**Hand-over note: visit to the municipal waste authorities' joint purchasing office**

They are refitting the picking gantries on their sorting lines and need an AC servo motor with a built-in holding brake, 60 mm frame. The framework tender is for 1,000 a year. Price is compared once every mandatory point is met, so this is a middle-priced product.

**Performance.** 0.8 N m continuous and 1.6 N m peak at 5000 rpm, about 420 W, from the 400 V drives they already own (565 V bus). With the power off the brake must hold 2.5 N m, with no more than 1 degree of free play at the shaft. Its 24 V supply can sag to 21.6 V at the motor. The drives accept a resolver (7 V, 10 kHz) or an encoder, and have an input for an over-temperature contact.

**Shaft load.** 200 N across the middle of the shaft end and 70 N along it.

**Place of work.** Dusty halls, −10 to 40 °C, hosed down while the line stands: IP65 at standstill. Some axes bolt onto an oil-filled gearbox.

**Fit to the machine.**
- Pilot 50 h7.
- Four M5 screws on a 70 mm circle, driven from the motor side into tapped holes.
- Plain shaft end 14 h6, reaching 30 mm from the mounting face.

**Room.** At most 180 mm behind the mounting face, and at most 60 mm from the shaft axis on the cable side. The other three sides stay within the frame. At most 2.5 kg without cables, because the gantry carries it.

**Cables.** At least 0.9 m long, with bare core ends for the cabinet terminals. Cables get torn here. Their fitters must be able to change one on site with hand tools, without upsetting the angle setting.

**Spares.** Bearings and shaft seal must be open standard sizes, because the authorities tender for those separately.

**Design reasoning**

**What the shaft and the gantry ask for**

0.8 N m at 5000 rpm (524 rad/s) is 419 W. Three load cases size the motor: continuous torque sets the winding's heat, the 200 N side load sets the front bearing, and a hanging load with the power off sets the brake. Of the 180 mm allowed I use 162: flange 8, stator body 76, rear housing 70 and cover 8.

**Brake and angle sensor behind the motor**

From the front come the main bearing, the motor, the rear bearing, the brake and the sensor. A brake ahead of the rotor could only be reached by pulling the motor apart. With the sensor last, taking off the rear cover is enough to set its zero.

An encoder would put electronics beside a brake coil and a winding that runs well above 100 °C. A resolver is only iron and copper, and the drives read it, so I take a size 15 frameless one.

**Getting enough copper into 60 mm**

The stator is 54 mm outside and 38 mm long, around a rotor of eight magnets. The torque asks 0.8 / (2π × 0.0153² × 0.038) = 14 kPa of shear in the gap, which is moderate.

A one-piece stator ring must leave a lane in each slot for the winding needle. If that costs a third of the copper, the copper loss rises from 40 to 60 W. I split the ring into twelve teeth and wind each from outside. Then 112 turns of 0.335 mm wire, 0.38 over the enamel, fill 78% of their room, and the slot mouth can be only 1.1 mm. Tongues and grooves lock the teeth into a ring.

A phase has about 13.2 ohms when hot, so copper loses 3 × 1² × 13.2 = 40 W at 1 A. I estimate 15 W for iron, 10 for seal and bearings and 7 for the brake. On a mount of 1.2 K/W the winding reaches 40 + 72 × 1.2 = 126 °C. A thermal switch that opens at 150 °C ± 5 lies on the end turns.

The ring is shrunk into the aluminium body by 0.04 mm and potted in heat-conducting epoxy. The shrink is gone about 0.04 / (54 × 11.5 × 10⁻⁶) = 64 K above room temperature. From there the resin carries the torque.

**Rotor and bearings**

The magnets are bonded to flats on a shaft of magnetic stainless steel 420 and bound with glass tape. At 5000 rpm each pulls outward with 0.0063 × 0.0134 × 524² = 23 N, a small load for 342 mm² of bond. The air gap is 0.4 mm to the tape.

The bearings are 6202 in front and 6001 behind, 75.5 mm apart. The side load acts 26 mm ahead of the front one, which carries 200 × 101.5 / 75.5 = 269 N. With 70 N of pull and 50 N of preload, its fatigue life comes to roughly 27,000 hours at full speed. The rear bearing, 28 mm outside, passes through the 31 mm stator bore, so the rotor goes in from the front as one unit.

The front bearing is fixed both ways by a shoulder and a circlip on each ring. The rear one floats on a wave spring. The lip of the 15 × 32 × 7 shaft seal points outward, against gearbox oil.

**Holding 2.5 N m in a 50 mm brake**

Springs close the brake and 24 V opens it, so a power loss is safe. One friction face at an 18 mm radius would need 2.5 / (0.3 × 0.018) = 463 N of spring, more than I expect the magnet to pull. Two faces need half. Six springs of 40 N give 240 × 2 × 0.018 × 0.3 = 2.59 N m at a friction of 0.3, and 3.46 at 0.4.

The disc is bakelite friction stock, floating on a splined steel hub. Three ground spacers set the 0.2 mm gap and guide the armature in notches. Play is 0.06 mm in the spline at a 10 mm radius and 0.06 in the notches at 22 mm, together 0.5 degrees.

**Cables that can be torn off and replaced**

Cables potted into the motor can't be changed on site. Connectors outside would need sealed shells of their own, and would take the pull on a caught cable themselves. I put the plugs in a sealed junction box on the rear housing.

One clamp grips both jackets, and the earth core has its own screw onto bare metal of the housing. A fitter opens the lid, cuts the power cable's tie, frees clamp, plugs and earth, and threads in the new cable with its crimped contacts still out of their plug. Brake and resolver stay untouched. The clamp's two long screws also hold down the front of the box, so its gasket is relaxed there until they are tightened again.

**Room for the mounting screws**

The body's corners are recessed 11 mm. An M5 head of 8.5 mm clears each recess wall by 1.5 mm, and a key reaches it from the side.

**Making a thousand a year**

Flange, rear housing and cover are sawn from extruded aluminium bar and machined, since casting tools would have little to earn on. The body has its own extruded profile, which brings the recesses with it.

The small stator pieces are another matter. There are 912,000 sheets a year, stamped in a progressive die from 0.5 mm electrical steel, and 24,000 moulded end caps. The sheets' varnish bonds each stack. The brake's plate and armature are laser-cut, the armature's notches then milled, and the brake's cup, hub and spacers turned. Spacers, disc and armature are finished to thickness, because those three set the gap. Bearings, seals, magnets, resolver, plugs and brake winding are bought.

**Order of assembly**

1. Wind the four teeth of a phase with one wire, close the three phases into a ring and splice the leads.
2. Warm the body, shrink it over the ring, add the switch and pot.
3. Fit the rotor with its flange, then the rear housing, wave spring and brake hub.
4. Slide on the brake, built aside with its disc centred on a gauge.
5. Fit spacer, resolver carrier and resolver; one nut clamps everything on the shaft's tail.
6. Fit the box and cables, set the resolver's zero, and close cover and lid.
7. Press in the shaft seal.

Two slots let a screwdriver lift the cover off its O-ring later.

**Check against the brief**

- **Continuous torque:** to be tested. 126 °C holds only on a mount of 1.2 K/W; a poorer one could open the thermal switch and so miss the 0.8 N m, so the authorities must be asked what the motors bolt onto.
- **Peak torque:** to be tested, at about 2 A. The drive must limit its duration.
- **Speed on 400 V:** to be tested under load. At an estimated 0.85 N m/A the motor generates 0.85 / √3 × 524 = 257 V between lines, and resistance adds about 46 V at 2 A. The winding's inductance comes on top.
- **Brake torque:** to be tested. Friction rings 3 mm wide, at a mean radius of 17.5 mm, would miss by 2% once worn: after 0.1 mm of wear the springs give 234 N, and 2.46 N m at a friction of 0.3. So the disc's rings are only 2 mm wide, at a mean radius of 18 mm, with about a third less face to wear. New, the brake holds 2.59 N m, and worn 234 × 2 × 0.018 × 0.3 = 2.53 N m. That is only 1% in hand on a guessed friction, so worn brakes must be tested for their 2.5 N m. If they fall short, the springs must be stronger, and the magnet with them.
- **Brake release at 21.6 V:** missed once hot and worn. I estimate 385 N of pull when new and hot, but only 240 against the springs' 234 when the gap has worn to 0.3 mm. If it came out 0.04 wider, and with the iron counting as another 0.175, that falls to 385 × (0.375 / 0.515)² = 204 N, and the brake stays shut until it cools. The three spacers must be shorter, for a gap that leaves the magnet a clear margin when worn; how narrow it can be with the disc still running free has to be tested.
- **Free play:** met, 0.5 degrees, or 0.7 if the hub also shifts by the 0.02 mm in its keyway.
- **Shaft loads:** met. At the circlip groove the side load gives 200 × 20.5 × 32 / (π × 14.3³) = 14 MPa; even four times that, for the notch, is far below the 200 MPa or so that steel 420 endures. An inward push above the 50 N preload shifts the shaft by the front bearing's clearance and up to 0.1 mm of play at each circlip. Grease life when hot is to be tested.
- **IP65:** to be tested. Every joint has an O-ring, gasket or grommet. The shaft seal must also be tested against gearbox oil.
- **Cold:** I estimate 123 MPa in the body's thin corners at −20 °C, against a yield of about 170 for 6063-T6. So −10 °C is covered at the drawn shrink; what the fit's tolerances add must be worked out before release. To be tested.
- **Size:** met by the motor itself, 162 mm long and under 53 mm from the axis, cable tie included. To the side, half the box, its boss and the grommet reach 16 + 6 + 3 = 25 mm, within the frame's 30. Both cables then bend outside the frame's width, the feedback cable straight from the box, because they have to leave this room somewhere. Whether the gantries have space for them there must be checked with the authorities.
- **Mass:** met, about 2.2 kg of the 2.5 allowed: housing 0.63, stator 0.45, rotor and bearings 0.41, brake 0.44, the rest 0.26.
- **Machine interface and standard spares:** met in pilot (50 mm), screw holes (four on 70 mm), shaft reach (30 mm), bearings and seal. The shaft is 14 mm over its outer 24.5 mm; nearer the face it steps up to 15 for the seal. Whether any hub needs more length is a question for the authorities.
- **Cables:** met, about 1.1 m against 0.9, with free core ends and replaceable.
- **Cost:** not costed; this must be done for 1,000 a year before we tender.

The weakest point beyond these is insulation. The end caps and slot liners lie beside end turns that I expect at 136 °C. Card is good for only about 105 °C, so the liners are aramid paper and the end caps glass-filled PPS, both dearer than card and PBT. The ageing of these parts must be tested before the rating is confirmed.

The model that follows doesn't have the shorter spacers yet. They hold up its release, because the tender makes the brake's opening at 21.6 V mandatory. So do the other points left open above, and two tests most of all: the insulation's, for safety, and that of the worn brake's torque, which is mandatory too.

design.py (build123d, millimetres) builds the pieces and their assembly, and ends with product, the parts list, where each made piece names the folder of its shop programs. Its other words: bodies: what moves as one, the first standing still; joins: how the copies of a body hold; joints: a tree, each at 0 in the pose drawn; after: joints that move first; stops: copies that meet at the end of a range; springs: their two ends; cables: drawn only; order: each copy with the way it comes from, and how far; show: about six seconds of the product at work; stands: false if it is held, hung or bolted down; mounted: what a wall, door or bench holds; yearly: how many are made in a year; spec: the ratings, loads, sizes and flows of such a product; drives: what moves each axis; tools: tool points with their payload. Part 1 of 2:

FILE: design.py
"""Brushless AC servo motor, 60 mm frame: 8 poles, 12 teeth, spring-applied brake, resolver, two fixed cables."""
import math
from functools import cache

from build123d import *

# Round pieces have z along the shaft, toward the rear, and y up. Most sizes that end in _AT are measured from the mounting face.

# ---- Frame
FRAME, FRAME_R = 60, 4
HALF = FRAME / 2
PILOT_D, PILOT_H = 50, 3
MOUNT_PCD, MOUNT_D, MOUNT_ANGLE = 70, 5.5, 45
FLANGE_T, BODY_L, HOUSING_L, COVER_T = 8, 76, 70, 8
BODY_AT = FLANGE_T
HOUSING_AT = BODY_AT + BODY_L
COVER_AT = HOUSING_AT + HOUSING_L
NOTCH, NOTCH_ROOT_R, SHOULDER_R = 11, 4, 3  # the recessed corners leave room for the mounting bolts
FRONT_PCD, FRONT_ANGLE = 62, 59
TIE_PCD, TIE_ANGLE, TIE_GRIP = 60, 58, 24  # screws that hold the rear housing
COVER_PCD, COVER_ANGLE = 60, 29  # cover screws
PIN_PCD, PIN_ANGLE = 60, 29  # one clocking pin at each end of the body
LEAD_IN, EDGE = 0.5, 0.3

# ---- Screws and pins: ISO 4762, ISO 10642, ISO 2338
M3, M3_CORE, M3_CLEAR, M3_BORE, M3_SINK = 3, 2.5, 3.4, 5.8, 3.1
M25, M25_CORE, M3_FLAT_HEAD = 2.5, 2.05, 6.72
CAP_SCREWS = {3: (5.5, 2.5), 2.5: (4.5, 2)}  # head, key
DRILL_PAST = 2  # the tap drill goes on past the thread
PIN_D, PIN_L, PIN_PRESS, PIN_SLIP, PIN_CORE, PIN_DEPTH, PIN_DRILL = 2.5, 6, 2.48, 2.53, 2.3, 3.5, 4.5

# ---- Spigots with O-rings
SPIGOT_L, SPIGOT_PLAY, REAR_PLAY = 6, 0.04, 0.1  # the cover has the larger play
CORD, GLAND_AT, GLAND_W, GLAND_DEPTH = 1.5, 2, 2, 1.15
BODY_RING_D, COVER_RING_D = 51, 49

# ---- Shaft seal and bearings
SEAL_D, SEAL_W, SEAL_RIM, SEAL_LIP_D, SEAL_GRIP = 32, 7, 1.2, 21, 0.3  # DIN 3760, 15 x 32 x 7
SEAL_AT = -PILOT_H
FRONT_BEARING = (15, 35, 11, 21.4)  # 6202: bore, outside, width, inner ring
REAR_BEARING = (12, 28, 8, 17.1)  # 6001
RING_GAP, RING_EDGE, BALL_SHARE = 0.25, 0.3, 0.3
H6 = 0.01
FRONT_SEAT_D, REAR_SEAT_D = FRONT_BEARING[1] + H6, REAR_BEARING[1] + H6
FRONT_BEARING_AT = 5.5
FRONT_BEARING_END = FRONT_BEARING_AT + FRONT_BEARING[2]
FLANGE_WEB_D, BOSS_D, BOSS_END = 29, 42, 20
BORE_CLIP_T, BORE_GROOVE_D, BORE_GROOVE_W = 1.5, 37, 1.6  # DIN 472, 35 x 1.5
SHAFT_CLIP_T, SHAFT_GROOVE_D, SHAFT_GROOVE_W = 1, 14.3, 1.1  # DIN 471, 15 x 1
WAVE_OD, WAVE_ID, WAVE_T, WAVE_ROOM, WAVE_PRELOAD = 27.5, 22, 0.3, 1.5, 0.2

# ---- Stator
TEETH = 12
TOOTH_PITCH = 360 / TEETH
STATOR_D, STATOR_BORE, SHRINK = 54, 31, 0.04  # the body's thin corners bear 76 MPa, and 123 at -20 C; when hot, the resin carries the torque
STACK_L, STACK_AT = 38, 28
STACK_END = STACK_AT + STACK_L
SHEET = 0.5
SHEETS = round(STACK_L / SHEET)
TOOTH_W, YOKE_IN, TIP_BACK, TIP_SLOPE, TIP_ANGLE, SLOT_R = 4.6, 23.3, 16.7, 37, 13, 0.5
JOINT_R, TONGUE_R, GROOVE_R, TONGUE_OUT = 25.55, 0.6, 0.63, 0.4  # the tongue is wider than the groove's mouth, and locks the ring
PEG_AT, PEG_HOLE, PEG_D, PEG_L = 25.1, 1.5, 1.4, 2
LINER_T, LINER_LAP, LINER_TIP, FLAP_END, FLAP_R, FLAP_GAP = 0.18, 2, 1.5, 16.4, 0.4, 0.01
LINER_L = STACK_L + 2 * LINER_LAP
SADDLE_H, SADDLE_R = 3.4, 1.2
CAP_DRAFT, CAP_INNER_R, CAP_INNER_H = 0.75, 15.6, 5
CAP_WALL_IN, CAP_WALL_OUT, CAP_WALL_H, CAP_WALL_ANGLE, CAP_TAB_H, CAP_TAB_ANGLE = 25.35, 26.4, 5, 12, 7, 8.5
COIL_IN, COIL_OUT, COIL_R = 16.95, 23, 1.4
POT_H, POT_REAR, MOUTH_W, MOUTH_END = 7.5, 11.6, 0.9, 16.1
LINK_D, LINK_R, LINK_LANES = 0.6, 24.6, (2.6, 3.5, 4.4)  # the sleeved wire that runs on from coil to coil, a lane for each phase
PHASE_ANGLES, PHASE_R, LEAD_D, LEAD_BEND = (0, 30, 60), 20.5, 1.2, 3.7
SPLICE_D, SPLICE_L, SPLICE_UP = 2.4, 6, 8.3
LEAD_EXITS, LEAD_WELL = [(3.5, 17.6), (2, 20.1), (0.6, 22.6)], (-8, 16.5, 7.5, 24)
STAR_ANGLE = 285
SWITCH_SIZE, SWITCH_ANGLE, SWITCH_UP, SWITCH_WALL, SWITCH_SLEEVE_L = (4, 8, 3), 120, 7, 0.5, 11
BODY_LAND_D, BODY_THREAD = 53, 8.5

# ---- Rotor
SHAFT_D, SHAFT_OUT, SHAFT_STEP_AT = 14, 30, -4.5  # 14 h6, plain
K5, SLIP, GROUND_SLIP = 0.005, 0.02, 0.01
POLES, HUB_FLATS, HUB_D = 8, 23.8, 25.5
MAGNET_W, MAGNET_H, MAGNET_EDGE, BAND_T = 9, 3, 1.2, 0.2
FRONT_NECK_D, REAR_NECK_D, TAIL_D = 19, 16, 11.8
BRAKE_SEAT_D, RESOLVER_SEAT_D = 10, 9.5
NUT_D, NUT_PITCH, NUT_FLATS, NUT_H = 8, 1.25, 13, 4  # ISO 4035
RELIEF_D, RELIEF_W, SHAFT_END, THREAD_LEAD, CENTRE_D = 6.2, 2, 156.5, 1, 3
NUT_WASHER = (8.4, 16, 1.6)
KEY_W, KEY_L, KEY_SUNK, KEYWAY_DEPTH = 3, 6, 1.8, 1.4  # DIN 6885 A

# ---- Inside of the rear housing
WALL_END, BRAKE_ROOM_D, HOUSING_BORE, HEAD_HOLE = 8, 50.5, 52, 6
PASSAGE_W, PASSAGE_H, PASSAGE_Y, PASSAGE_END = 11, 8, 20.5, 6
CHANNEL_W, CHANNEL_FROM, CHANNEL_TO, CHANNEL_DEPTH = 11.5, -31, 29.5, 12
COVER_THREAD, COVER_RECESS_D, COVER_WALL = 7, 48, 3.5
PRY_W, PRY_L, PRY_IN, PRY_DEPTH = 5, 11, 2, 1
MILL_R = 2.75  # inside corners of pockets

# ---- Brake, from the housing's wall rearward: plate, disc, armature, cup
# Six springs of 40 N on two faces at a radius of 18 hold 3.5 N m at a friction of 0.4, and 2.6 at 0.3.
# At 21.6 V and 120 C the magnet pulls 385 N over the new gap, and 240 N against the springs' 234 when it has worn to 0.3.
BRAKE_D, BRAKE_BORE, BRAKE_PCD = 50, 13, 44
CUP_L, CUP_THREAD, POCKET_ID, POCKET_OD, POCKET_DEPTH, WINDING_L, WINDING_PLAY = 25, 8.5, 25, 38, 20.5, 20, 0.1
CUP_LEAD_D, CUP_GROMMET = 4, (2.8, 4.2, CUP_L - POCKET_DEPTH)
SPACER_ANGLE, BRAKE_SCREW_ANGLE, SPRING_ANGLE, SPRINGS = 0, 60, 30, 6
SPRING_OD, SPRING_WIRE, SPRING_FITTED, SPRING_FREE, SPRING_COILS, SPRING_HOLE = 4, 0.8, 16, 20.4, 14, 4.3
BRAKE_GAP, PLATE_T, PLATE_BORE, ARMATURE_HOLE = 0.2, 3.75, 23, 3.8
DISC_D, DISC_T, FACE_ID, FACE_H = 38, 5, 34, 0.3
SPACER_D, SPACER_BORE, SPACER_EDGE = 5, 3.2, 0.15
GUIDE_W, GUIDE_ROOT, GUIDE_R = SPACER_D + 0.06, 21.7, 1  # 0.16 degrees of play
MODULE, SPLINES, PRESSURE_ANGLE, SPLINE_PLAY, SPLINE_LEAD = 1, 20, 20, 0.06, 0.8  # 0.34 degrees of play
BRAKE_HUB_D, HUB_ROOT_D, DISC_BORE, DISC_ROOT_D = (MODULE * (SPLINES + k) for k in (2, -2.5, -1, 2.4))
SPACER_L = BRAKE_GAP + PLATE_T + DISC_T  # three solid pieces, each finished to its thickness, hold the gap within 0.04
PLATE_AT = HOUSING_AT + WALL_END
DISC_AT = PLATE_AT + PLATE_T
ARMATURE_AT = DISC_AT + DISC_T
ARMATURE_END = ARMATURE_AT + PLATE_T
CUP_AT = DISC_AT + SPACER_L
CUP_END = CUP_AT + CUP_L
REAR_BEARING_AT = PLATE_AT - WAVE_ROOM - REAR_BEARING[2]  # the brake's plate backs the wave spring
BRAKE_HUB_AT, BRAKE_HUB_L = 92.2, 8
BRAKE_HUB_END = BRAKE_HUB_AT + BRAKE_HUB_L

# ---- Resolver, size 15; its three fits, H6 on g5, leave it 0.025 off centre at their mean
CARRIER_AT, CARRIER_T, CARRIER_SEAT, CARRIER_BORE, LEAD_NOTCH_W, LEAD_NOTCH_R = 141, 6.5, 1.5, 34, 8, 17.5
CARRIER_SCREW_X, CARRIER_SCREW_Z, CARRIER_SPOT_D, CARRIER_SPOT_Y, CARRIER_THREAD, CARRIER_DRILL = 9.5, 3, 3.6, 23.3, 5.3, 6.3
RESOLVER_D, RESOLVER_RIM, RESOLVER_BODY_D, RESOLVER_BORE, RESOLVER_ROTOR_D, RESOLVER_L = 37, 2, 33.5, 20.6, 20, 16
RESOLVER_END = CARRIER_AT + CARRIER_T - CARRIER_SEAT + RESOLVER_RIM  # its rim stands proud of the carrier, so that the clamps bear on it
RESOLVER_AT = RESOLVER_END - RESOLVER_L
RESOLVER_SPACER_D = 12
CLEAT_PCD, CLEAT_ANGLE, CLEAT_BORE, CLEAT_D, CLEAT_T, HEEL_FROM = 41.5, 30, 2.7, 6, 2, 1.5

# ---- Junction box: x across, y along the shaft from its middle, z up from its underside
BOX_W, BOX_L, BOX_H, BOX_R, LID_T = 32, 68, 17, 2, 5
BOX_AT, BOX_Z = HOUSING_AT + BOX_L / 2, FRAME
LID_SCREWS = [(x, y) for x in (-11.25, 11.25) for y in (-27.5, 27.5)] + [(0, 0)]
LID_THREAD = 7
LID_CORD, LID_GROOVE_W, LID_GROOVE_DEPTH, LID_GROOVE_R, POST_RING_SEAT = 1, 1.5, 0.75, 3.2, 5.6  # both rings lie in the box, and the flat lid fits either way round
GASKET_T, GASKET_W, GASKET_R, REBATE_W, REBATE_DEPTH = 1, 3, 1, 3.2, 0.8  # the box stands on metal inside its gasket
ROOM_X, ROOM_Y, BAY_X, BAY_Y, POST_D = 13, 22.75, 6.5, 31, 7
PAD_Z, LEDGE_Z, FLOOR_Z, PAD_FRONT, PAD_SIDE, PAD_END = 11.5, 3.5, 2.5, -16.2, 7.2, 1.5
WELL_FROM, WELL_END, WINDOW_END, LEDGE_END = 6, 13.2, -5, 24
CLAMP_SCREWS = [(-9.5, -19.25), (9.5, -19.25), (10, -1.7)]  # the first two go on into the housing
CLAMP_H, CLAMP_T, CLAMP_EAR, CLAMP_THREAD, HEAD_ROOM = 5.2, 2, 2.8, 7, 3.1
CLAMP_SQUEEZE, RIB_H, RIB_W, RIB_SIDE, FINGER_X, FINGER_END, FINGER_PLAY = 0.8, 1, 1.5, 3, -8, -5.5, 0.1
FLOOR_SCREWS, BOX_PINS = [(-8.8, 17), (8.8, 17)], [(-9.5, 10), (10.5, -26)]
EARTH, EARTH_SPOT_D, EARTH_SPOT = (9.5, 5.2), 7, 0.3
POWER_D, POWER_Z = 10, 9.5
SIGNAL_D, SIGNAL_Z, SIGNAL_Y = 9, 9, -10.5  # entry in the far wall
ENTRY_BOSS_H, ENTRY_BOSS_TOP, ENTRY_BOSS_FOOT, ENTRY_BOSS_R = 6, 8.5, 13.5, 6
CABLE_PLAY, SLEEVE_T, SLEEVE_L = 0.2, 0.5, 3
SEAL_LIP, SEAL_GROOVE_W, SEAL_GROOVE_H, BEAD_W, BEAD_H, BEAD_EDGE = 1.5, 4, 1.6, 3, 1.9, 0.8  # a grommet's bead is caught in a groove
POWER_PLUG, POWER_PLUG_L, POWER_SOCKET_L, POWER_PITCH = (8.3, 9.7, 6.2), 7.8, 16.9, 3  # across, high, nose: Micro-Fit+ 2 x 3, on its side
POWER_PLUG_X, POWER_SOCKET_AT, SOCKET_LUG = -8.45, -9.7, (4.5, 1.2, 2)
LATCH_W, LATCH_GAP, LATCH_T, LATCH_REACH, CATCH_END = 3.4, 1.5, 1.2, 3.2, 2
SIGNAL_PLUG, SIGNAL_PLUG_L, SIGNAL_SOCKET_L, SIGNAL_PLUG_X = (6, 10, 4), 5, 8, 4.5
FOAM_W, FOAM_L, FOAM_T, FOAM_X = 6, 8, 6, 5.7
LUG_D, LUG_T, LUG_BEND_AT, LUG_BEND, LUG_BARREL_D, LUG_BARREL_L = 5.8, 0.8, 4.8, 30, 3.2, 3.3
STAR_WASHER = (3.2, 6, 0.4)
TIE_W, TIE_T, TIE_HEAD, TIE_TAIL, TIE_LEAN, TIE_TURN = 2.5, 0.8, 3, 11, 50, 15
LABEL_W, LABEL_L, LABEL_T = 31, 73, 0.2

UP = (Align.CENTER, Align.CENTER, Align.MIN)


def polar(r, angle):
    return r * math.cos(math.radians(angle)), r * math.sin(math.radians(angle))


def bolt_circle(pcd, count, angle):
    return [polar(pcd / 2, angle + 360 * k / count) for k in range(count)]


def chamfered(points):
    """(r, z) corners of a turned outline; a third number chamfers that corner."""
    out = []
    for before, corner, after in zip([points[-1], *points], points, [*points[1:], points[0]]):
        if len(corner) == 2:
            out.append(corner)
            continue
        for other in (before, after):
            share = corner[2] / math.dist(corner[:2], other[:2])
            out.append(tuple(a + share * (b - a) for a, b in zip(corner[:2], other)))
    return out


def half_section(points):
    """The sketch that a turned piece is revolved from."""
    with BuildSketch(Plane.XZ) as sketch:
        with BuildLine():
            Polyline(*chamfered(points), close=True)
        make_face()
    return sketch.sketch


def outline(points):
    """A sketch from (x, y) corners, counter-clockwise; a third number rounds that corner."""
    with BuildSketch() as sketch:
        Polygon(*[p[:2] for p in points], align=None)
        for x, y, *r in points:
            if r:
                fillet(sketch.vertices().sort_by_distance((x, y, 0))[0], r[0])
    return sketch.sketch


def pocket(x0, y0, x1, y1):
    return [(x0, y0, MILL_R), (x1, y0, MILL_R), (x1, y1, MILL_R), (x0, y1, MILL_R)]


def tapped(thread):
    """A blind M3 hole at each current location."""
    Hole(M3 / 2, thread)
    Hole(M3_CORE / 2, thread + DRILL_PAST)


def reamed(d):
    """A blind pin hole at each current location."""
    Hole(d / 2, PIN_DEPTH)
    Hole(PIN_CORE / 2, PIN_DRILL)


def spigot(bore, face, way, play=SPIGOT_PLAY):
    """Outside of a spigot with its O-ring groove, from the joint face to its tip."""
    r, root = (bore - play) / 2, bore / 2 - GLAND_DEPTH
    near, far = face + way * GLAND_AT, face + way * (GLAND_AT + GLAND_W)
    return [(r, face), (r, near), (root, near), (root, far), (r, far), (r, face + way * SPIGOT_L, LEAD_IN)]


def notched_frame(notch=NOTCH, shoulder=SHOULDER_R):
    """The section of body and cover."""
    inner = HALF - notch
    corner = [(HALF, inner, shoulder), (inner, inner, NOTCH_ROOT_R), (inner, HALF, shoulder)]
    return outline([(x * c - y * s, x * s + y * c, r) for c, s in ((1, 0), (0, 1), (-1, 0), (0, -1)) for x, y, r in corner])


def guided_disc(width):
    """The armature's outline, with a notch of that width for each spacer."""
    with BuildSketch() as sketch:
        Circle(BRAKE_D / 2)
        with PolarLocations(GUIDE_ROOT + GUIDE_W / 2, 3, SPACER_ANGLE):
            SlotCenterToCenter(GUIDE_W, width, mode=Mode.SUBTRACT)
        fillet([v for v in sketch.vertices() if abs(math.hypot(v.X, v.Y) - BRAKE_D / 2) < 0.01 and abs(v.Y) > 0.01], GUIDE_R)
        Circle(BRAKE_BORE / 2, mode=Mode.SUBTRACT)
    return sketch.sketch


def spline_face(core_d, tip_d, play=0):
    """Involute teeth round a core; play comes off their thickness."""
    pitch, pressure = MODULE * SPLINES / 2, math.radians(PRESSURE_ANGLE)
    base, involute = pitch * math.cos(pressure), lambda a: math.tan(a) - a
    half = lambda r: math.degrees((math.pi * MODULE / 2 - play) / (2 * pitch) + involute(pressure) - involute(math.acos(min(1, base / r))))
    with BuildSketch() as tooth:
        with BuildLine():
            for way in (1, -1):
                Line((0, 0), polar(base, way * half(base)))
                ThreePointArc(*[polar(r, way * half(r)) for r in (base, pitch, tip_d / 2)])
            ThreePointArc(*[polar(tip_d / 2, way * half(tip_d / 2)) for way in (1, 0, -1)])
        make_face()
    with BuildSketch() as sketch:
        Circle(core_d / 2)
        with PolarLocations(0, SPLINES):
            add(tooth.sketch)
    return sketch.sketch


def keyway(bore, length):
    """Cuts a DIN 6885 keyway on the +x side of a bore."""
    Box(bore / 2 + KEYWAY_DEPTH, KEY_W + SLIP, length, align=(Align.MIN, Align.CENTER, Align.MIN), mode=Mode.SUBTRACT)


def ring(bore, outside, length, edge=0):
    with BuildPart() as part:
        Cylinder(outside / 2, length, align=UP)
        Hole(bore / 2)
        if edge:
            chamfer(part.edges().filter_by(GeomType.CIRCLE), edge)
    return part.part


# ---------------------------------------------------------------- Housing

FRONT_PIN, REAR_PIN = bolt_circle(PIN_PCD, 2, PIN_ANGLE)
FLANGE_PILOT = [(0, -PILOT_H), (PILOT_D / 2, -PILOT_H, LEAD_IN), (PILOT_D / 2, 0), (0, 0)]
FLANGE_SPIGOT = spigot(STATOR_D, FLANGE_T, 1)
FLANGE_BACK = [(0, FLANGE_T), *FLANGE_SPIGOT, (BOSS_D / 2, FLANGE_T + SPIGOT_L), (BOSS_D / 2, BOSS_END, LEAD_IN), (0, BOSS_END)]


def make_flange():
    seal, web, seat, groove = SEAL_D / 2, FLANGE_WEB_D / 2, FRONT_SEAT_D / 2, BORE_GROOVE_D / 2
    with BuildPart() as flange:
        with BuildSketch():
            RectangleRounded(FRAME, FRAME, FRAME_R)
        extrude(amount=FLANGE_T)
        chamfer(flange.edges().group_by(Axis.Z)[0], EDGE)
        revolve(half_section(FLANGE_PILOT), Axis.Z)
        revolve(half_section(FLANGE_BACK), Axis.Z)
        revolve(half_section([  # seal bore, web, bearing seat and circlip groove
            (0, SEAL_AT), (seal + RING_EDGE, SEAL_AT), (seal, SEAL_AT + RING_EDGE), (seal, SEAL_AT + SEAL_W), (web, SEAL_AT + SEAL_W),
            (web, FRONT_BEARING_AT), (seat, FRONT_BEARING_AT), (seat, FRONT_BEARING_END), (groove, FRONT_BEARING_END),
            (groove, FRONT_BEARING_END + BORE_GROOVE_W), (seat, FRONT_BEARING_END + BORE_GROOVE_W),
            (seat, BOSS_END - LEAD_IN), (seat + LEAD_IN, BOSS_END), (0, BOSS_END)]), Axis.Z, mode=Mode.SUBTRACT)
        with PolarLocations(MOUNT_PCD / 2, 4, MOUNT_ANGLE):
            Hole(MOUNT_D / 2)
        with PolarLocations(FRONT_PCD / 2, 4, FRONT_ANGLE):
            Hole(M3_CLEAR / 2)
            Hole(M3_BORE / 2, M3_SINK)
        with Locations((*FRONT_PIN, FLANGE_T)):
            reamed(PIN_SLIP)
    return flange.part


def make_body():
    bore, land, stop = STATOR_D / 2, BODY_LAND_D / 2, STACK_END - BODY_AT
    seat = BODY_L - SPIGOT_L - LEAD_IN
    with BuildPart() as body:
        extrude(notched_frame(), BODY_L)
        revolve(half_section([  # the stator stops against the land
            (0, 0), (bore + LEAD_IN, 0), (bore, LEAD_IN), (bore, stop), (land, stop), (land, seat), (bore, seat),
            (bore, BODY_L - LEAD_IN), (bore + LEAD_IN, BODY_L), (0, BODY_L)]), Axis.Z, mode=Mode.SUBTRACT)
        with PolarLocations(FRONT_PCD / 2, 4, FRONT_ANGLE):
            tapped(BODY_THREAD)
        with Locations((0, 0, BODY_L)), PolarLocations(TIE_PCD / 2, 4, TIE_ANGLE):
            tapped(BODY_THREAD)
        with Locations((*FRONT_PIN, 0), (*REAR_PIN, BODY_L)):
            reamed(PIN_PRESS)
    return body.part


HOUSING_TOP = Plane((0, HALF, BOX_AT - HOUSING_AT), x_dir=(-1, 0, 0), z_dir=(0, 1, 0))
HOUSING_SPIGOT = spigot(STATOR_D, 0, -1)
CARRIER_STEP = CARRIER_AT - HOUSING_AT
CARRIER_SCREWS = [(x, CARRIER_AT + CARRIER_SCREW_Z - BOX_AT) for x in (-CARRIER_SCREW_X, CARRIER_SCREW_X)]
BOX_SCREWS = [*CLAMP_SCREWS[:2], *FLOOR_SCREWS]
BOX_THREAD = 9
CHANNEL = pocket(-CHANNEL_W / 2, CHANNEL_FROM, CHANNEL_W / 2, CHANNEL_TO)
PASSAGE = pocket(-PASSAGE_W / 2, PASSAGE_Y - PASSAGE_H / 2, PASSAGE_W / 2, PASSAGE_Y + PASSAGE_H / 2)


def make_rear_housing():
    seat, room, bore = REAR_SEAT_D / 2, BRAKE_ROOM_D / 2, HOUSING_BORE / 2
    with BuildPart() as housing:
        with BuildSketch():
            RectangleRounded(FRAME, FRAME, FRAME_R)
        extrude(amount=HOUSING_L)
        chamfer(housing.edges().filter_by(Axis.Z, reverse=True), EDGE)
        revolve(half_section([(0, 0), *HOUSING_SPIGOT, (0, -SPIGOT_L)]), Axis.Z)
        revolve(half_section([  # bearing seat, room for the brake, and the step that seats the resolver's carrier
            (0, -SPIGOT_L), (seat + LEAD_IN, -SPIGOT_L), (seat, LEAD_IN - SPIGOT_L), (seat, WALL_END - EDGE), (seat + EDGE, WALL_END),
            (room, WALL_END), (room, CARRIER_STEP), (bore, CARRIER_STEP),
            (bore, HOUSING_L - LEAD_IN), (bore + LEAD_IN, HOUSING_L), (0, HOUSING_L)]), Axis.Z, mode=Mode.SUBTRACT)
        with Locations((0, 0, HOUSING_L)):
            with PolarLocations(TIE_PCD / 2, 4, TIE_ANGLE):
                CounterBoreHole(M3_CLEAR / 2, M3_BORE / 2, HOUSING_L - TIE_GRIP)
            with PolarLocations(COVER_PCD / 2, 4, COVER_ANGLE):
                tapped(COVER_THREAD)
        with PolarLocations(BRAKE_PCD / 2, 3, BRAKE_SCREW_ANGLE):  # tapped from the front, through the wall
            Hole(M3 / 2, WALL_END)
            Cylinder(M3_CLEAR / 2, SPIGOT_L, align=(Align.CENTER, Align.CENTER, Align.MAX), mode=Mode.SUBTRACT)
        with PolarLocations(BRAKE_PCD / 2, 3, SPACER_ANGLE):  # the heads of the brake's own screws enter these, and clock it
            Hole(HEAD_HOLE / 2, WALL_END)
        with Locations(REAR_PIN):
            reamed(PIN_SLIP)
        # the leads pass through the wall, and run over the brake in a channel under the box
        extrude(Plane.XY.offset(-SPIGOT_L) * outline(PASSAGE), SPIGOT_L + PASSAGE_END, mode=Mode.SUBTRACT)
        extrude(HOUSING_TOP * outline(CHANNEL), -CHANNEL_DEPTH, mode=Mode.SUBTRACT)
        with Locations(HOUSING_TOP):
            with Locations(*BOX_SCREWS, EARTH):
                Hole(M3 / 2, BOX_THREAD)
            with Locations(EARTH):  # a spot face, kept bare
                Hole(EARTH_SPOT_D / 2, EARTH_SPOT)
            with Locations(*CARRIER_SCREWS):
                CounterBoreHole(M3_CLEAR / 2, M3_BORE / 2, M3_SINK, BOX_THREAD)
            with Locations(*BOX_PINS):
                reamed(PIN_PRESS)
    return housing.part


COVER_SPIGOT = spigot(HOUSING_BORE, 0, -1, REAR_PLAY)
PRY_SLOTS = [(0, way * (HALF - PRY_IN + PRY_W / 2)) for way in (1, -1)]


def make_rear_cover():
    with BuildPart() as cover:
        extrude(notched_frame(), COVER_T)
        revolve(half_section([(0, 0), *COVER_SPIGOT, (0, -SPIGOT_L)]), Axis.Z)
        with Locations((0, 0, -SPIGOT_L)):
            Hole(COVER_RECESS_D / 2, SPIGOT_L + COVER_T - COVER_WALL)
        with Locations((0, 0, COVER_T)), PolarLocations(COVER_PCD / 2, 4, COVER_ANGLE):
            CounterBoreHole(M3_CLEAR / 2, M3_BORE / 2, M3_SINK)
        with BuildSketch(), Locations(*PRY_SLOTS):  # a screwdriver lifts the cover off its O-ring here
            SlotOverall(PRY_L, PRY_W)
        extrude(amount=PRY_DEPTH, mode=Mode.SUBTRACT)
    return cover.part


def make_label():
    with BuildPart() as label:
        with BuildSketch():
            RectangleRounded(LABEL_W, LABEL_L, 1)
        extrude(amount=LABEL_T)
    return label.part


# ---------------------------------------------------------------- Stator: x runs outward along the tooth

def tooth_face(bore, outside, half):
    """A T between two radii, its yoke reaching half degrees to each side."""
    flank, yoke_end = TOOTH_W / 2, YOKE_IN * math.tan(math.radians(half))
    tip_y = polar(STATOR_BORE / 2, TIP_ANGLE)[1]
    tip_x, tip_edge = math.sqrt(bore ** 2 - tip_y ** 2), TIP_BACK - (tip_y - flank) * math.tan(math.radians(TIP_SLOPE))
    side = [(YOKE_IN, yoke_end), (YOKE_IN, flank), (TIP_BACK, flank), (tip_edge, tip_y), (tip_x, tip_y)]
    with BuildSketch() as sketch:
        with BuildLine():
            ThreePointArc(polar(outside, -half), (outside, 0), polar(outside, half))
            ThreePointArc((tip_x, tip_y), (bore, 0), (tip_x, -tip_y))
            for way in (1, -1):
                Polyline(polar(outside, way * half), *[(x, way * y) for x, y in side])
        make_face()
        fillet([v for v in sketch.vertices() if abs(abs(v.Y) - flank) < 0.01], SLOT_R)
    return sketch.sketch


def lamination_face():
    """A segment, with a tongue on one side of its yoke and a groove on the other."""
    half = TOOTH_PITCH / 2
    with BuildSketch() as sketch:
        add(tooth_face(STATOR_BORE / 2, (STATOR_D + SHRINK) / 2, half))
        with Locations(Rot(0, 0, half) * Pos(JOINT_R, TONGUE_OUT)):
            Circle(TONGUE_R)
        with Locations(Rot(0, 0, -half) * Pos(JOINT_R, TONGUE_OUT)):
            Circle(GROOVE_R, mode=Mode.SUBTRACT)
        with Locations((PEG_AT, 0)):
            Circle(PEG_HOLE / 2, mode=Mode.SUBTRACT)
    return sketch.sketch


def make_lamination():
    with BuildPart() as lamination:
        extrude(lamination_face(), SHEET)
    return lamination.part


def wall_face(inner, outer, angle):
    with BuildSketch() as sketch:
        Circle(outer)
        Circle(inner, mode=Mode.SUBTRACT)
        Polygon((0, 0), polar(2 * outer, -angle), polar(2 * outer, angle), align=None, mode=Mode.INTERSECT)
    return sketch.sketch


@cache
def make_end_cap():
    base, rise = tooth_face(CAP_INNER_R, CAP_WALL_OUT, CAP_WALL_ANGLE), CAP_WALL_H - LINER_LAP
    lean = rise * math.tan(math.radians(CAP_DRAFT))
    with BuildPart() as cap:
        extrude(base, LINER_LAP)  # it carries the tooth's outline on, so that the liners lap over it
        extrude(Plane.XY.offset(LINER_LAP) * wall_face(CAP_WALL_IN, CAP_WALL_OUT, CAP_WALL_ANGLE), rise, taper=CAP_DRAFT)
        extrude(Plane.XY.offset(CAP_WALL_H) * wall_face(CAP_WALL_IN + lean, CAP_WALL_OUT - lean, CAP_TAB_ANGLE),
                CAP_TAB_H - CAP_WALL_H, taper=CAP_DRAFT)
        with BuildSketch(Plane.XY.offset(LINER_LAP)):  # inner wall, over the tooth's tip
            add(base)
            Rectangle(2 * COIL_IN, STATOR_D, mode=Mode.INTERSECT)
        extrude(amount=CAP_INNER_H - LINER_LAP)
        with BuildSketch(Plane.YZ.offset(COIL_IN)) as saddle:  # the wire turns round it
            Rectangle(TOOTH_W, SADDLE_H, align=(Align.CENTER, Align.MIN))
            fillet(saddle.vertices().group_by(Axis.Y)[-1], SADDLE_R)
        extrude(amount=YOKE_IN - COIL_IN)
        with Locations((PEG_AT, 0, 0)):
            Cylinder(PEG_D / 2, PEG_L, align=(Align.CENTER, Align.CENTER, Align.MAX))
    return cap.part


def liner_line(inset):
    """Tooth tip, flank, yoke, and back along the slot's middle: the liner's outside, or what lies inset from it."""
    flank, slope, half = TOOTH_W / 2, math.radians(TIP_SLOPE), math.radians(TOOTH_PITCH / 2)
    off = FLAP_GAP + inset
    return [(TIP_BACK - LINER_TIP * math.sin(slope) + inset * math.cos(slope), flank + LINER_TIP * math.cos(slope) + inset * math.sin(slope)),
            (TIP_BACK + inset * math.tan((math.pi / 2 - slope) / 2), flank + inset, SLOT_R - inset), (YOKE_IN - inset, flank + inset, SLOT_R - inset),
            (YOKE_IN - inset, (YOKE_IN - inset) * math.tan(half) - off / math.cos(half), FLAP_R - inset),
            (FLAP_END * math.cos(half) + off * math.sin(half), FLAP_END * math.sin(half) - off * math.cos(half))]


def make_slot_liner():
    with BuildPart() as liner:  # its flap is folded over the wound coil, so that two layers lie between two phases
        extrude(outline(liner_line(0) + liner_line(LINER_T)[::-1]), LINER_L)
    return liner.part


COIL_CORE = TOOTH_W / 2 + LINER_T


def coil_build(x):
    """The depth of the winding, which fills its slots out to the liners' flaps."""
    half = math.radians(TOOTH_PITCH / 2)
    return x * math.tan(half) - (FLAP_GAP + LINER_T) / math.cos(half) - COIL_CORE


def coil_section(x, build):
    with BuildSketch(Plane.YZ.offset(x)) as sketch, Locations((0, STACK_L / 2)):
        RectangleRounded(2 * (COIL_CORE + build), STACK_L + 2 * (SADDLE_H + build), COIL_R + build)
    return sketch.sketch


@cache
def coil_outside():
    with BuildPart() as outside:
        loft([coil_section(x, coil_build(x)) for x in (COIL_IN, COIL_OUT)], ruled=True)
    return outside.part


def make_coil():
    with BuildPart() as coil:
        add(coil_outside())
        extrude(coil_section(0, 0), STATOR_D, mode=Mode.SUBTRACT)
    return coil.part


@cache
def make_thermal_switch():
    with BuildPart() as switch:  # its leads leave toward -y
        Box(*SWITCH_SIZE, align=(Align.CENTER, Align.MAX, Align.MIN))
        fillet(switch.edges().filter_by(Axis.Y), 0.8)
    return switch.part


@cache
def make_switch_sleeve():
    width, _, height = SWITCH_SIZE
    with BuildPart() as sleeve:  # closed at one end, and longer than the switch at the other
        with Locations((0, SWITCH_WALL, -SWITCH_WALL)):
            Box(width + 2 * SWITCH_WALL, SWITCH_SLEEVE_L, height + 2 * SWITCH_WALL, align=(Align.CENTER, Align.MAX, Align.MIN))
        fillet(sleeve.edges().filter_by(Axis.Y), 0.8 + SWITCH_WALL)
        extrude(make_thermal_switch().faces().sort_by(Axis.Y)[-1], -SWITCH_SLEEVE_L, mode=Mode.SUBTRACT)
    return sleeve.part


@cache
def make_splice():
    with BuildPart() as splice:  # along x, in its insulating sleeve
        Cylinder(SPLICE_D / 2, SPLICE_L, rotation=(0, 90, 0), align=UP)
    return splice.part


FLIP = Rot(180, 0, 0)
SWITCH_PLACE = Rot(0, 0, SWITCH_ANGLE) * Pos(PHASE_R, SWITCH_SLEEVE_L / 2, STACK_L + SWITCH_UP + SWITCH_WALL)
SPLICE_PLACES = [*[Pos(x + LEAD_BEND, y, STACK_L + SPLICE_UP) for x, y in LEAD_EXITS],  # U, V and W, and the star point
                 Rot(0, 0, STAR_ANGLE) * Pos(PHASE_R, -SPLICE_L / 2, STACK_L + SPLICE_UP) * Rot(0, 0, 90)]


def coil_end(angle, splice, x, y=0):
    """The winding wire, from one end of a splice to the crown of a coil."""
    crown = (*polar(PHASE_R, angle), STACK_L + SADDLE_H + coil_build(PHASE_R))
    return TangentArc((splice * Pos(x, y)).position, crown, tangent=Plane(splice).x_dir * (1 if x else -1))


COIL_ENDS = [*[coil_end(angle, splice, SPLICE_L) for angle, splice in zip(PHASE_ANGLES, SPLICE_PLACES)],
             *[coil_end(angle + 270, SPLICE_PLACES[-1], *xy) for angle, xy in zip(PHASE_ANGLES, ((0, 0), (SPLICE_L, LINK_D), (SPLICE_L, -LINK_D)))]]


def make_potting():
    x0, y0, x1, y1 = LEAD_WELL
    with BuildPart() as potting:
        with Locations((0, 0, -POT_H)):
            add(ring(STATOR_BORE, STATOR_D, POT_H))
        with Locations((0, 0, STACK_L)):
            add(ring(STATOR_BORE, BODY_LAND_D, POT_REAR))
        with BuildSketch(), PolarLocations(MOUTH_END, TEETH, TOOTH_PITCH / 2):  # resin in the slot mouths
            Rectangle(MOUTH_END - CAP_INNER_R, MOUTH_W, align=(Align.MAX, Align.CENTER))
        extrude(amount=STACK_L)
        with BuildSketch(Plane.XY.offset(-LINER_LAP)):  # it also soaks the liners and the coils, which get one room
            RegularPolygon(YOKE_IN, TEETH, major_radius=False, rotation=TOOTH_PITCH / 2)
            Circle(MOUTH_END, mode=Mode.SUBTRACT)
        extrude(amount=LINER_L, mode=Mode.SUBTRACT)
        with Locations((0, 0, STACK_L + LINER_LAP)):  # the resin closes round the wires that link the coils; they get one ring-shaped room
            add(ring(2 * COIL_OUT - 0.5, 2 * CAP_WALL_IN - 0.5, LINK_LANES[-1] + LINK_D - LINER_LAP), mode=Mode.SUBTRACT)
        with PolarLocations(0, TEETH):
            add(coil_outside(), mode=Mode.SUBTRACT)
            with Locations(FLIP, Pos(0, 0, STACK_L)):
                add(make_end_cap(), mode=Mode.SUBTRACT)
        with Locations((x0, y0, STACK_L + SPLICE_UP - LEAD_D / 2 - 0.2)):  # the five leads rise from this well, which faces the housing's passage
            Box(x1 - x0, y1 - y0, POT_H, align=Align.MIN, mode=Mode.SUBTRACT)
        with Locations(*SPLICE_PLACES):
            add(make_splice(), mode=Mode.SUBTRACT)
        for wire in COIL_ENDS:
            with BuildSketch(Plane(wire @ 0, z_dir=wire % 0)):
                Circle(LINK_D / 2 + 0.05)
            sweep(path=wire, mode=Mode.SUBTRACT)
        with Locations(SWITCH_PLACE):
            add([make_thermal_switch(), make_switch_sleeve()], mode=Mode.SUBTRACT)
    return Part([potting.solids().sort_by(SortBy.VOLUME)[-1]])


# ---------------------------------------------------------------- Rotor

FRONT_JOURNAL_D, REAR_JOURNAL_D = FRONT_BEARING[0] + K5, REAR_BEARING[0] + K5
REAR_JOURNAL_END = REAR_BEARING_AT + REAR_BEARING[2]
RELIEF_AT = RESOLVER_END - LEAD_IN


def shaft_outline(stock=0):
    """From the output end to the nut; stock is left on what is ground."""
    out, front, rear = SHAFT_D / 2 + stock, FRONT_JOURNAL_D / 2 + stock, REAR_JOURNAL_D / 2 + stock
    groove, clip_at = SHAFT_GROOVE_D / 2, FRONT_BEARING_AT - SHAFT_GROOVE_W
    hub, resolver = (BRAKE_SEAT_D - SLIP) / 2, (RESOLVER_SEAT_D - GROUND_SLIP) / 2 + stock
    return [
        (0, -SHAFT_OUT), (out, -SHAFT_OUT, LEAD_IN), (out, SHAFT_STEP_AT - 1), (front, SHAFT_STEP_AT),
        (front, clip_at), (groove, clip_at), (groove, FRONT_BEARING_AT), (front, FRONT_BEARING_AT), (front, FRONT_BEARING_END),
        (FRONT_NECK_D / 2, FRONT_BEARING_END), (FRONT_NECK_D / 2, STACK_AT), (HUB_D / 2, STACK_AT), (HUB_D / 2, STACK_END),
        (REAR_NECK_D / 2, STACK_END), (REAR_NECK_D / 2, REAR_BEARING_AT), (rear, REAR_BEARING_AT), (rear, REAR_JOURNAL_END),
        (TAIL_D / 2, REAR_JOURNAL_END + 1), (TAIL_D / 2, BRAKE_HUB_AT), (hub, BRAKE_HUB_AT), (hub, RESOLVER_AT - 1.5),
        (resolver, RESOLVER_AT - LEAD_IN), (resolver, RELIEF_AT, RING_EDGE), (RELIEF_D / 2, RELIEF_AT), (RELIEF_D / 2, RELIEF_AT + RELIEF_W),
        (NUT_D / 2, RELIEF_AT + RELIEF_W), (NUT_D / 2, SHAFT_END, THREAD_LEAD), (0, SHAFT_END)]


KEY_SEATS = [Plane((0, d / 2 - KEY_SUNK, z), x_dir=(0, 0, 1), z_dir=(0, 1, 0))  # for brake hub and resolver, in line with a magnet's middle
             for d, z in ((BRAKE_SEAT_D, BRAKE_HUB_AT + BRAKE_HUB_L / 2), (RESOLVER_SEAT_D, RESOLVER_AT + RESOLVER_L / 2))]


def make_shaft():
    with BuildPart() as shaft:
        revolve(half_section(shaft_outline()), Axis.Z)
        with BuildSketch(Plane.XY.offset(STACK_AT)):  # a flat for each magnet
            Circle(HUB_D)
            RegularPolygon(HUB_FLATS / 2, POLES, major_radius=False, rotation=180 / POLES, mode=Mode.SUBTRACT)
        extrude(amount=STACK_L, mode=Mode.SUBTRACT)
        with BuildSketch(*KEY_SEATS):
            SlotOverall(KEY_L, KEY_W)
        extrude(amount=KEY_W, mode=Mode.SUBTRACT)
        with Locations((0, 0, SHAFT_END)):  # 60 degree centre hole
            Cone(0, CENTRE_D / 2, CENTRE_D * math.sin(math.radians(60)), align=(Align.CENTER, Align.CENTER, Align.MAX), mode=Mode.SUBTRACT)
    return shaft.part


def make_magnet():
    with BuildPart() as magnet:
        with BuildSketch():
            with BuildLine():
                Polyline((MAGNET_EDGE, MAGNET_W / 2), (0, MAGNET_W / 2), (0, -MAGNET_W / 2), (MAGNET_EDGE, -MAGNET_W / 2))
                ThreePointArc((MAGNET_EDGE, -MAGNET_W / 2), (MAGNET_H, 0), (MAGNET_EDGE, MAGNET_W / 2))
            make_face()
        extrude(amount=STACK_L)
    return magnet.part


def make_rotor_band():
    rise = MAGNET_H - MAGNET_EDGE
    crown = (MAGNET_W ** 2 / 4 + rise ** 2) / (2 * rise)
    with BuildPart() as band:  # the tape lies on the magnets' crowns, and runs straight from one to the next
        with BuildSketch():
            RegularPolygon(HUB_FLATS / 2 + MAGNET_H - crown, POLES)
            inside = offset(amount=crown)
            offset(amount=BAND_T)
            add(inside, mode=Mode.SUBTRACT)
        extrude(amount=STACK_L)
    return band.part


def make_key():
    with BuildPart() as key:
        with BuildSketch():
            SlotOverall(KEY_L, KEY_W)
        extrude(amount=KEY_W)
    return key.part


# ---------------------------------------------------------------- Brake

CUP_LEAD = (0, -(POCKET_ID + POCKET_OD) / 4)


def make_brake_cup():
    with BuildPart() as cup:  # z runs from its back to the pole face
        add(ring(BRAKE_BORE, BRAKE_D, CUP_L, RING_EDGE))
        with BuildSketch(Plane.XY.offset(CUP_L)):
            Circle(POCKET_OD / 2)
            Circle(POCKET_ID / 2, mode=Mode.SUBTRACT)
        extrude(amount=-POCKET_DEPTH, mode=Mode.SUBTRACT)
        with Locations((0, 0, CUP_L)):
            with PolarLocations(BRAKE_PCD / 2, SPRINGS, SPRING_ANGLE):
                Hole(SPRING_HOLE / 2, SPRING_FITTED - BRAKE_GAP)
            with PolarLocations(BRAKE_PCD / 2, 3, SPACER_ANGLE):
                tapped(CUP_THREAD)
            with PolarLocations(BRAKE_PCD / 2, 3, BRAKE_SCREW_ANGLE):
                Hole(M3_CLEAR / 2)
        with Locations(CUP_LEAD):  # the leads leave the coil's end face, and go ahead of it through the floor
            Hole(CUP_LEAD_D / 2)
    return cup.part


def make_brake_coil():
    return ring(POCKET_ID + 2 * WINDING_PLAY, POCKET_OD - 2 * WINDING_PLAY, WINDING_L)


def make_brake_spring():
    return ring(SPRING_OD - 2 * SPRING_WIRE, SPRING_OD, SPRING_FITTED)


def make_armature():
    with BuildPart() as armature:  # its milled notches slide on the spacers; the brake's screws pass through the holes
        extrude(guided_disc(GUIDE_W), PLATE_T)
        with PolarLocations(BRAKE_PCD / 2, 3, BRAKE_SCREW_ANGLE):
            Hole(ARMATURE_HOLE / 2)
    return armature.part


def make_brake_plate():
    with BuildPart() as plate:
        add(ring(PLATE_BORE, BRAKE_D, PLATE_T))
        with PolarLocations(BRAKE_PCD / 2, 6, SPACER_ANGLE):
            Hole(M3_CLEAR / 2)
    return plate.part


def make_brake_spacer():
    return ring(SPACER_BORE, SPACER_D, SPACER_L, SPACER_EDGE)


def make_brake_disc():
    bore, face, rim, web = DISC_BORE / 2, FACE_ID / 2, DISC_D / 2, DISC_T - FACE_H
    with BuildPart() as disc:  # one piece of friction stock, with a raised ring on each side
        revolve(half_section([(bore, FACE_H, SPLINE_LEAD), (face - FACE_H, FACE_H), (face, 0), (rim, 0), (rim, DISC_T), (face, DISC_T), (face - FACE_H, web), (bore, web, SPLINE_LEAD)]), Axis.Z)
        extrude(spline_face(DISC_BORE, DISC_ROOT_D), DISC_T, mode=Mode.SUBTRACT)
    return disc.part


def make_brake_hub():
    bore, rim = BRAKE_SEAT_D / 2, BRAKE_HUB_D / 2
    with BuildPart() as hub:  # its teeth are chamfered where the disc comes on
        revolve(half_section([(bore, 0, RING_EDGE), (rim, 0, RING_EDGE), (rim, BRAKE_HUB_L, SPLINE_LEAD), (bore, BRAKE_HUB_L, RING_EDGE)]), Axis.Z)
        extrude(spline_face(HUB_ROOT_D, DISC_ROOT_D, SPLINE_PLAY), BRAKE_HUB_L, mode=Mode.INTERSECT)
        keyway(BRAKE_SEAT_D, BRAKE_HUB_L)
    return hub.part


# ---------------------------------------------------------------- Resolver

CARRIER_D, CARRIER_SEAT_D = HOUSING_BORE - SLIP, RESOLVER_D + SLIP
CARRIER_SPOTS = [Plane((x, CARRIER_SPOT_Y, CARRIER_SCREW_Z), z_dir=(0, 1, 0)) for x in (-CARRIER_SCREW_X, CARRIER_SCREW_X)]

def make_resolver_carrier():
    rim, seat, bore, step = CARRIER_D / 2, CARRIER_SEAT_D / 2, CARRIER_BORE / 2, CARRIER_T - CARRIER_SEAT
    with BuildPart() as carrier:
        revolve(half_section([(bore, 0), (rim, 0, RING_EDGE), (rim, CARRIER_T, RING_EDGE), (seat, CARRIER_T, RING_EDGE), (seat, step), (bore, step)]), Axis.Z)
        with Locations((0, LEAD_NOTCH_R)):  # the resolver's leads pass here as it goes in
            Hole(LEAD_NOTCH_W / 2)
        with PolarLocations(CLEAT_PCD / 2, 3, CLEAT_ANGLE):
            Hole(M25 / 2)
        with Locations(*CARRIER_SPOTS):  # two screws come down through the housing's top wall
            Cylinder(CARRIER_SPOT_D / 2, CARRIER_T, align=UP, mode=Mode.SUBTRACT)
            Hole(M3 / 2, CARRIER_THREAD)
            Hole(M3_CORE / 2, CARRIER_DRILL)
    return carrier.part


def make_resolver_stator():
    bore, rim, case, neck = RESOLVER_BORE / 2, RESOLVER_D / 2, RESOLVER_BODY_D / 2, RESOLVER_L - RESOLVER_RIM
    with BuildPart() as stator:
        revolve(half_section([(bore, 0), (case, 0, LEAD_IN), (case, neck), (rim, neck, RING_EDGE), (rim, RESOLVER_L), (bore, RESOLVER_L)]), Axis.Z)
    return stator.part


def make_resolver_rotor():
    with BuildPart() as rotor:
        add(ring(RESOLVER_SEAT_D, RESOLVER_ROTOR_D, RESOLVER_L, RING_EDGE))
        keyway(RESOLVER_SEAT_D, RESOLVER_L)
    return rotor.part


def make_clamp_washer():
    with BuildPart() as clamp:  # its toe presses the resolver's rim, and its heel stands on the carrier
        Cylinder(CLEAT_D / 2, CLEAT_T, align=UP)
        with BuildSketch():
            Circle(CLEAT_D / 2)
            split(bisect_by=Plane.YZ.offset(HEEL_FROM))
        extrude(amount=CARRIER_SEAT - RESOLVER_RIM)
        Hole(CLEAT_BORE / 2)
    return clamp.part


def make_resolver_spacer():
    return ring(BRAKE_SEAT_D, RESOLVER_SPACER_D, RESOLVER_AT - BRAKE_HUB_END, SPACER_EDGE)


# ---------------------------------------------------------------- Junction box

BAY = [(ROOM_X, ROOM_Y, MILL_R), (BAY_X, ROOM_Y, 3), (BAY_X, BAY_Y, MILL_R), (-BAY_X, BAY_Y, MILL_R), (-BAY_X, ROOM_Y, 3), (-ROOM_X, ROOM_Y, MILL_R)]
BOX_MOUTH = [(-ROOM_X, -ROOM_Y, MILL_R), (ROOM_X, -ROOM_Y, MILL_R), *BAY]
PADS = [(-ROOM_X, PAD_FRONT, MILL_R), (PAD_SIDE, PAD_FRONT, MILL_R), (PAD_SIDE, PAD_END, 2.5), (ROOM_X, PAD_END, MILL_R)]
BOX_ROOM = [*PADS, *BAY]
BOX_SEAT = [*PADS, BAY[0], BAY[-1]]  # the feedback socket stops against the ledge that this leaves
BOX_WELL = pocket(WELL_FROM, PAD_END, ROOM_X, WELL_END)  # the earth lug lies in it, on the housing
FRONT_WINDOW = [*PADS[:2], (PAD_SIDE, WINDOW_END, MILL_R), (-POST_D / 2, WINDOW_END, MILL_R),  # the power socket passes it, with its leads on
                (-POST_D / 2, POWER_SOCKET_AT, 1), (-ROOM_X, POWER_SOCKET_AT, MILL_R)]
REAR_WINDOW = pocket(-BAY_X, LEDGE_END, BAY_X, BAY_Y)
BOX_POCKETS = [(BOX_MOUTH, BOX_H, PAD_Z), (BOX_ROOM, PAD_Z, LEDGE_Z), (BOX_SEAT, LEDGE_Z, FLOOR_Z),
               (BOX_WELL, FLOOR_Z, 0), (FRONT_WINDOW, FLOOR_Z, 0), (REAR_WINDOW, LEDGE_Z, 0)]
POWER_ENTRY = Plane((0, -BOX_L / 2, POWER_Z), x_dir=(1, 0, 0), z_dir=(0, -1, 0))
SIGNAL_ENTRY = Plane((BOX_W / 2 + ENTRY_BOSS_H, SIGNAL_Y, SIGNAL_Z), z_dir=(1, 0, 0))
ENTRIES = [(POWER_ENTRY, POWER_D, BOX_L / 2 + PAD_FRONT + 1), (SIGNAL_ENTRY, SIGNAL_D, BOX_W / 2 + ENTRY_BOSS_H - PAD_SIDE + MILL_R)]


def box_face(inset=0, r=BOX_R):
    with BuildSketch() as sketch:
        RectangleRounded(BOX_W - 2 * inset, BOX_L - 2 * inset, r)
    return sketch.sketch


def box_outline():
    """With the boss that holds the feedback cable's seal."""
    x, y = BOX_W / 2, BOX_L / 2
    boss = [(x, -ENTRY_BOSS_FOOT, ENTRY_BOSS_R), (x + ENTRY_BOSS_H, -ENTRY_BOSS_TOP, BOX_R), (x + ENTRY_BOSS_H, ENTRY_BOSS_TOP, BOX_R), (x, ENTRY_BOSS_FOOT, ENTRY_BOSS_R)]
    return outline([(-x, -y, BOX_R), (x, -y, BOX_R), *[(a, SIGNAL_Y + b, r) for a, b, r in boss], (x, y, BOX_R), (-x, y, BOX_R)])


def entry_bore(cable, length):
    """Lip, groove for the grommet's bead, and the jacket's hole; z points out of the wall."""
    jacket, groove, end = (cable + CABLE_PLAY) / 2, cable / 2 + SEAL_GROOVE_H, SEAL_LIP + SEAL_GROOVE_W
    lip = jacket + SLEEVE_T
    return half_section([(0, 0), (lip + EDGE, 0), (lip, -EDGE), (lip, -SEAL_LIP), (groove, -SEAL_LIP), (groove, -end), (jacket, -end), (jacket, -length), (0, -length)])


def lid_seal_line():
    """The middle of the box's rim, inside the four corner screws."""
    x, y, bay_x, bay_y = (size + (BOX_W / 2 - ROOM_X) / 2 for size in (ROOM_X, ROOM_Y, BAY_X, BAY_Y))
    side = [(x, -y), (x, y), (bay_x, y), (bay_x, bay_y)]
    return outline([(*xy, LID_GROOVE_R) for xy in side + [(-a, b) for a, b in reversed(side)]]).wire()


def along_lid_seal():
    line = lid_seal_line()
    return Plane(line @ 0, x_dir=(0, 0, 1), z_dir=line % 0)


def make_junction_box():
    with BuildPart() as box:
        extrude(box_face(REBATE_W, GASKET_R), REBATE_DEPTH)
        extrude(Plane.XY.offset(REBATE_DEPTH) * box_outline(), BOX_H - REBATE_DEPTH)
        chamfer(box.edges().group_by(Axis.Z)[-1], EDGE)
        for corners, top, floor in BOX_POCKETS:
            extrude(Plane.XY.offset(floor) * outline(corners), top - floor, mode=Mode.SUBTRACT)
        with Locations((0, 0, FLOOR_Z)):
            Cylinder(POST_D / 2, BOX_H - FLOOR_Z, align=UP)
        for entry, cable, length in ENTRIES:
            revolve(entry.location * entry_bore(cable, length), Axis(entry.origin, entry.z_dir), mode=Mode.SUBTRACT)
        with BuildSketch(Pos(0, 0, BOX_H) * along_lid_seal().location):
            Rectangle(2 * LID_GROOVE_DEPTH, LID_GROOVE_W)
        sweep(path=Pos(0, 0, BOX_H) * lid_seal_line(), mode=Mode.SUBTRACT)
        with Locations((0, 0, BOX_H)):
            Hole(POST_RING_SEAT / 2, LID_GROOVE_DEPTH)  # a small O-ring seals the middle screw
            with Locations(*LID_SCREWS):
                tapped(LID_THREAD)
        with Locations((*CLAMP_SCREWS[2], PAD_Z)):
            tapped(CLAMP_THREAD)
        with Locations(*BOX_SCREWS):
            Hole(M3_CLEAR / 2)
        with Locations((0, 0, FLOOR_Z)), Locations(*FLOOR_SCREWS):
            Cone(0, M3_FLAT_HEAD / 2, M3_FLAT_HEAD / 2, align=(Align.CENTER, Align.CENTER, Align.MAX), mode=Mode.SUBTRACT)
        with Locations(*BOX_PINS):
            reamed(PIN_SLIP)
    return box.part


def make_lid():
    with BuildPart() as lid:
        extrude(box_face(), LID_T)
        chamfer(lid.edges().filter_by(Axis.Z, reverse=True), EDGE)
        with Locations((0, 0, LID_T)), Locations(*LID_SCREWS):
            CounterBoreHole(M3_CLEAR / 2, M3_BORE / 2, M3_SINK)
    return lid.part


def make_lid_o_ring():
    with BuildPart() as o_ring:
        with BuildSketch(along_lid_seal()):
            Circle(LID_CORD / 2)
        sweep(path=lid_seal_line())
    return o_ring.part


def make_box_gasket():
    with BuildPart() as gasket:
        with BuildSketch():
            add(box_face())
            add(box_face(GASKET_W, GASKET_R), mode=Mode.SUBTRACT)
        extrude(amount=GASKET_T)
    return gasket.part


def make_plug_pad():
    with BuildPart() as pad:  # silicone foam, stuck on the feedback socket; the lid squeezes it by a quarter, and holds the socket down
        with BuildSketch():
            RectangleRounded(FOAM_W, FOAM_L, 1)
        extrude(amount=FOAM_T)
    return pad.part


(CLAMP_LEFT, CLAMP_FRONT), _, (CLAMP_ARM, CLAMP_BACK) = CLAMP_SCREWS
CLAMP_EARS = [pocket(-BOX_W, -BOX_L / 2, CLAMP_LEFT + HEAD_ROOM, CLAMP_FRONT + HEAD_ROOM), pocket(-CLAMP_LEFT - HEAD_ROOM, -BOX_L / 2, BOX_W, CLAMP_FRONT + HEAD_ROOM),
              pocket(0, CLAMP_BACK - HEAD_ROOM, BOX_W, BOX_L / 4)]
CLAMP_JAWS = [(Pos(0, CLAMP_FRONT), POWER_D - 0.5, POWER_Z + POWER_D / 2 - CLAMP_SQUEEZE - PAD_Z),  # place, width and depth of the way for each jacket
              (Pos(CLAMP_ARM, SIGNAL_Y) * Rot(0, 0, 90), SIGNAL_D - 0.5, SIGNAL_Z + SIGNAL_D / 2 - CLAMP_SQUEEZE - PAD_Z)]
FINGER_Z = FLOOR_Z + POWER_PLUG[1] + FINGER_PLAY - PAD_Z
FINGER_RELIEF = pocket(-BOX_W, PAD_FRONT + 3, 0, 0)


def clamp_face():
    left, side, inner, ear, r = CLAMP_LEFT - CLAMP_EAR, CLAMP_ARM + CLAMP_EAR, CLAMP_FRONT + CLAMP_EAR, CLAMP_ARM - CLAMP_EAR, CLAMP_EAR - 0.1
    return outline([(left, CLAMP_FRONT - CLAMP_EAR, r), (side, CLAMP_FRONT - CLAMP_EAR, r), (side, CLAMP_BACK + CLAMP_EAR, r), (ear, CLAMP_BACK + CLAMP_EAR, r),
                    (ear, inner, MILL_R), (FINGER_X, inner, MILL_R), (FINGER_X, FINGER_END, 1), (left, FINGER_END, 1)])


def make_cable_clamp():
    with BuildPart() as clamp:
        extrude(clamp_face(), CLAMP_H)
        for corners in CLAMP_EARS:  # the screws' heads stay under the lid
            extrude(Plane.XY.offset(CLAMP_T) * outline(corners), CLAMP_H, mode=Mode.SUBTRACT)
        for place, width, depth in CLAMP_JAWS:  # a rib across each way bites into the jacket
            with BuildSketch(), Locations(place):
                Rectangle(width, 4 * CLAMP_EAR)
            extrude(amount=depth - RIB_H, mode=Mode.SUBTRACT)
            with BuildSketch(), Locations(place), GridLocations(0, RIB_W + RIB_SIDE, 1, 2):
                SlotOverall(width, RIB_SIDE)
            extrude(amount=depth, mode=Mode.SUBTRACT)
        with BuildSketch():  # its finger holds the power socket down, and by its lug
            add(outline(FINGER_RELIEF))
        extrude(amount=FINGER_Z, mode=Mode.SUBTRACT)
        with Locations((POWER_PLUG_X, POWER_SOCKET_AT + SOCKET_LUG[2] / 2)):
            Box(ROOM_X, SOCKET_LUG[2] + 2 * FINGER_PLAY, FINGER_Z + SOCKET_LUG[1], align=UP, mode=Mode.SUBTRACT)
        with Locations(*CLAMP_SCREWS):
            Hole(M3_CLEAR / 2)
    return clamp.part
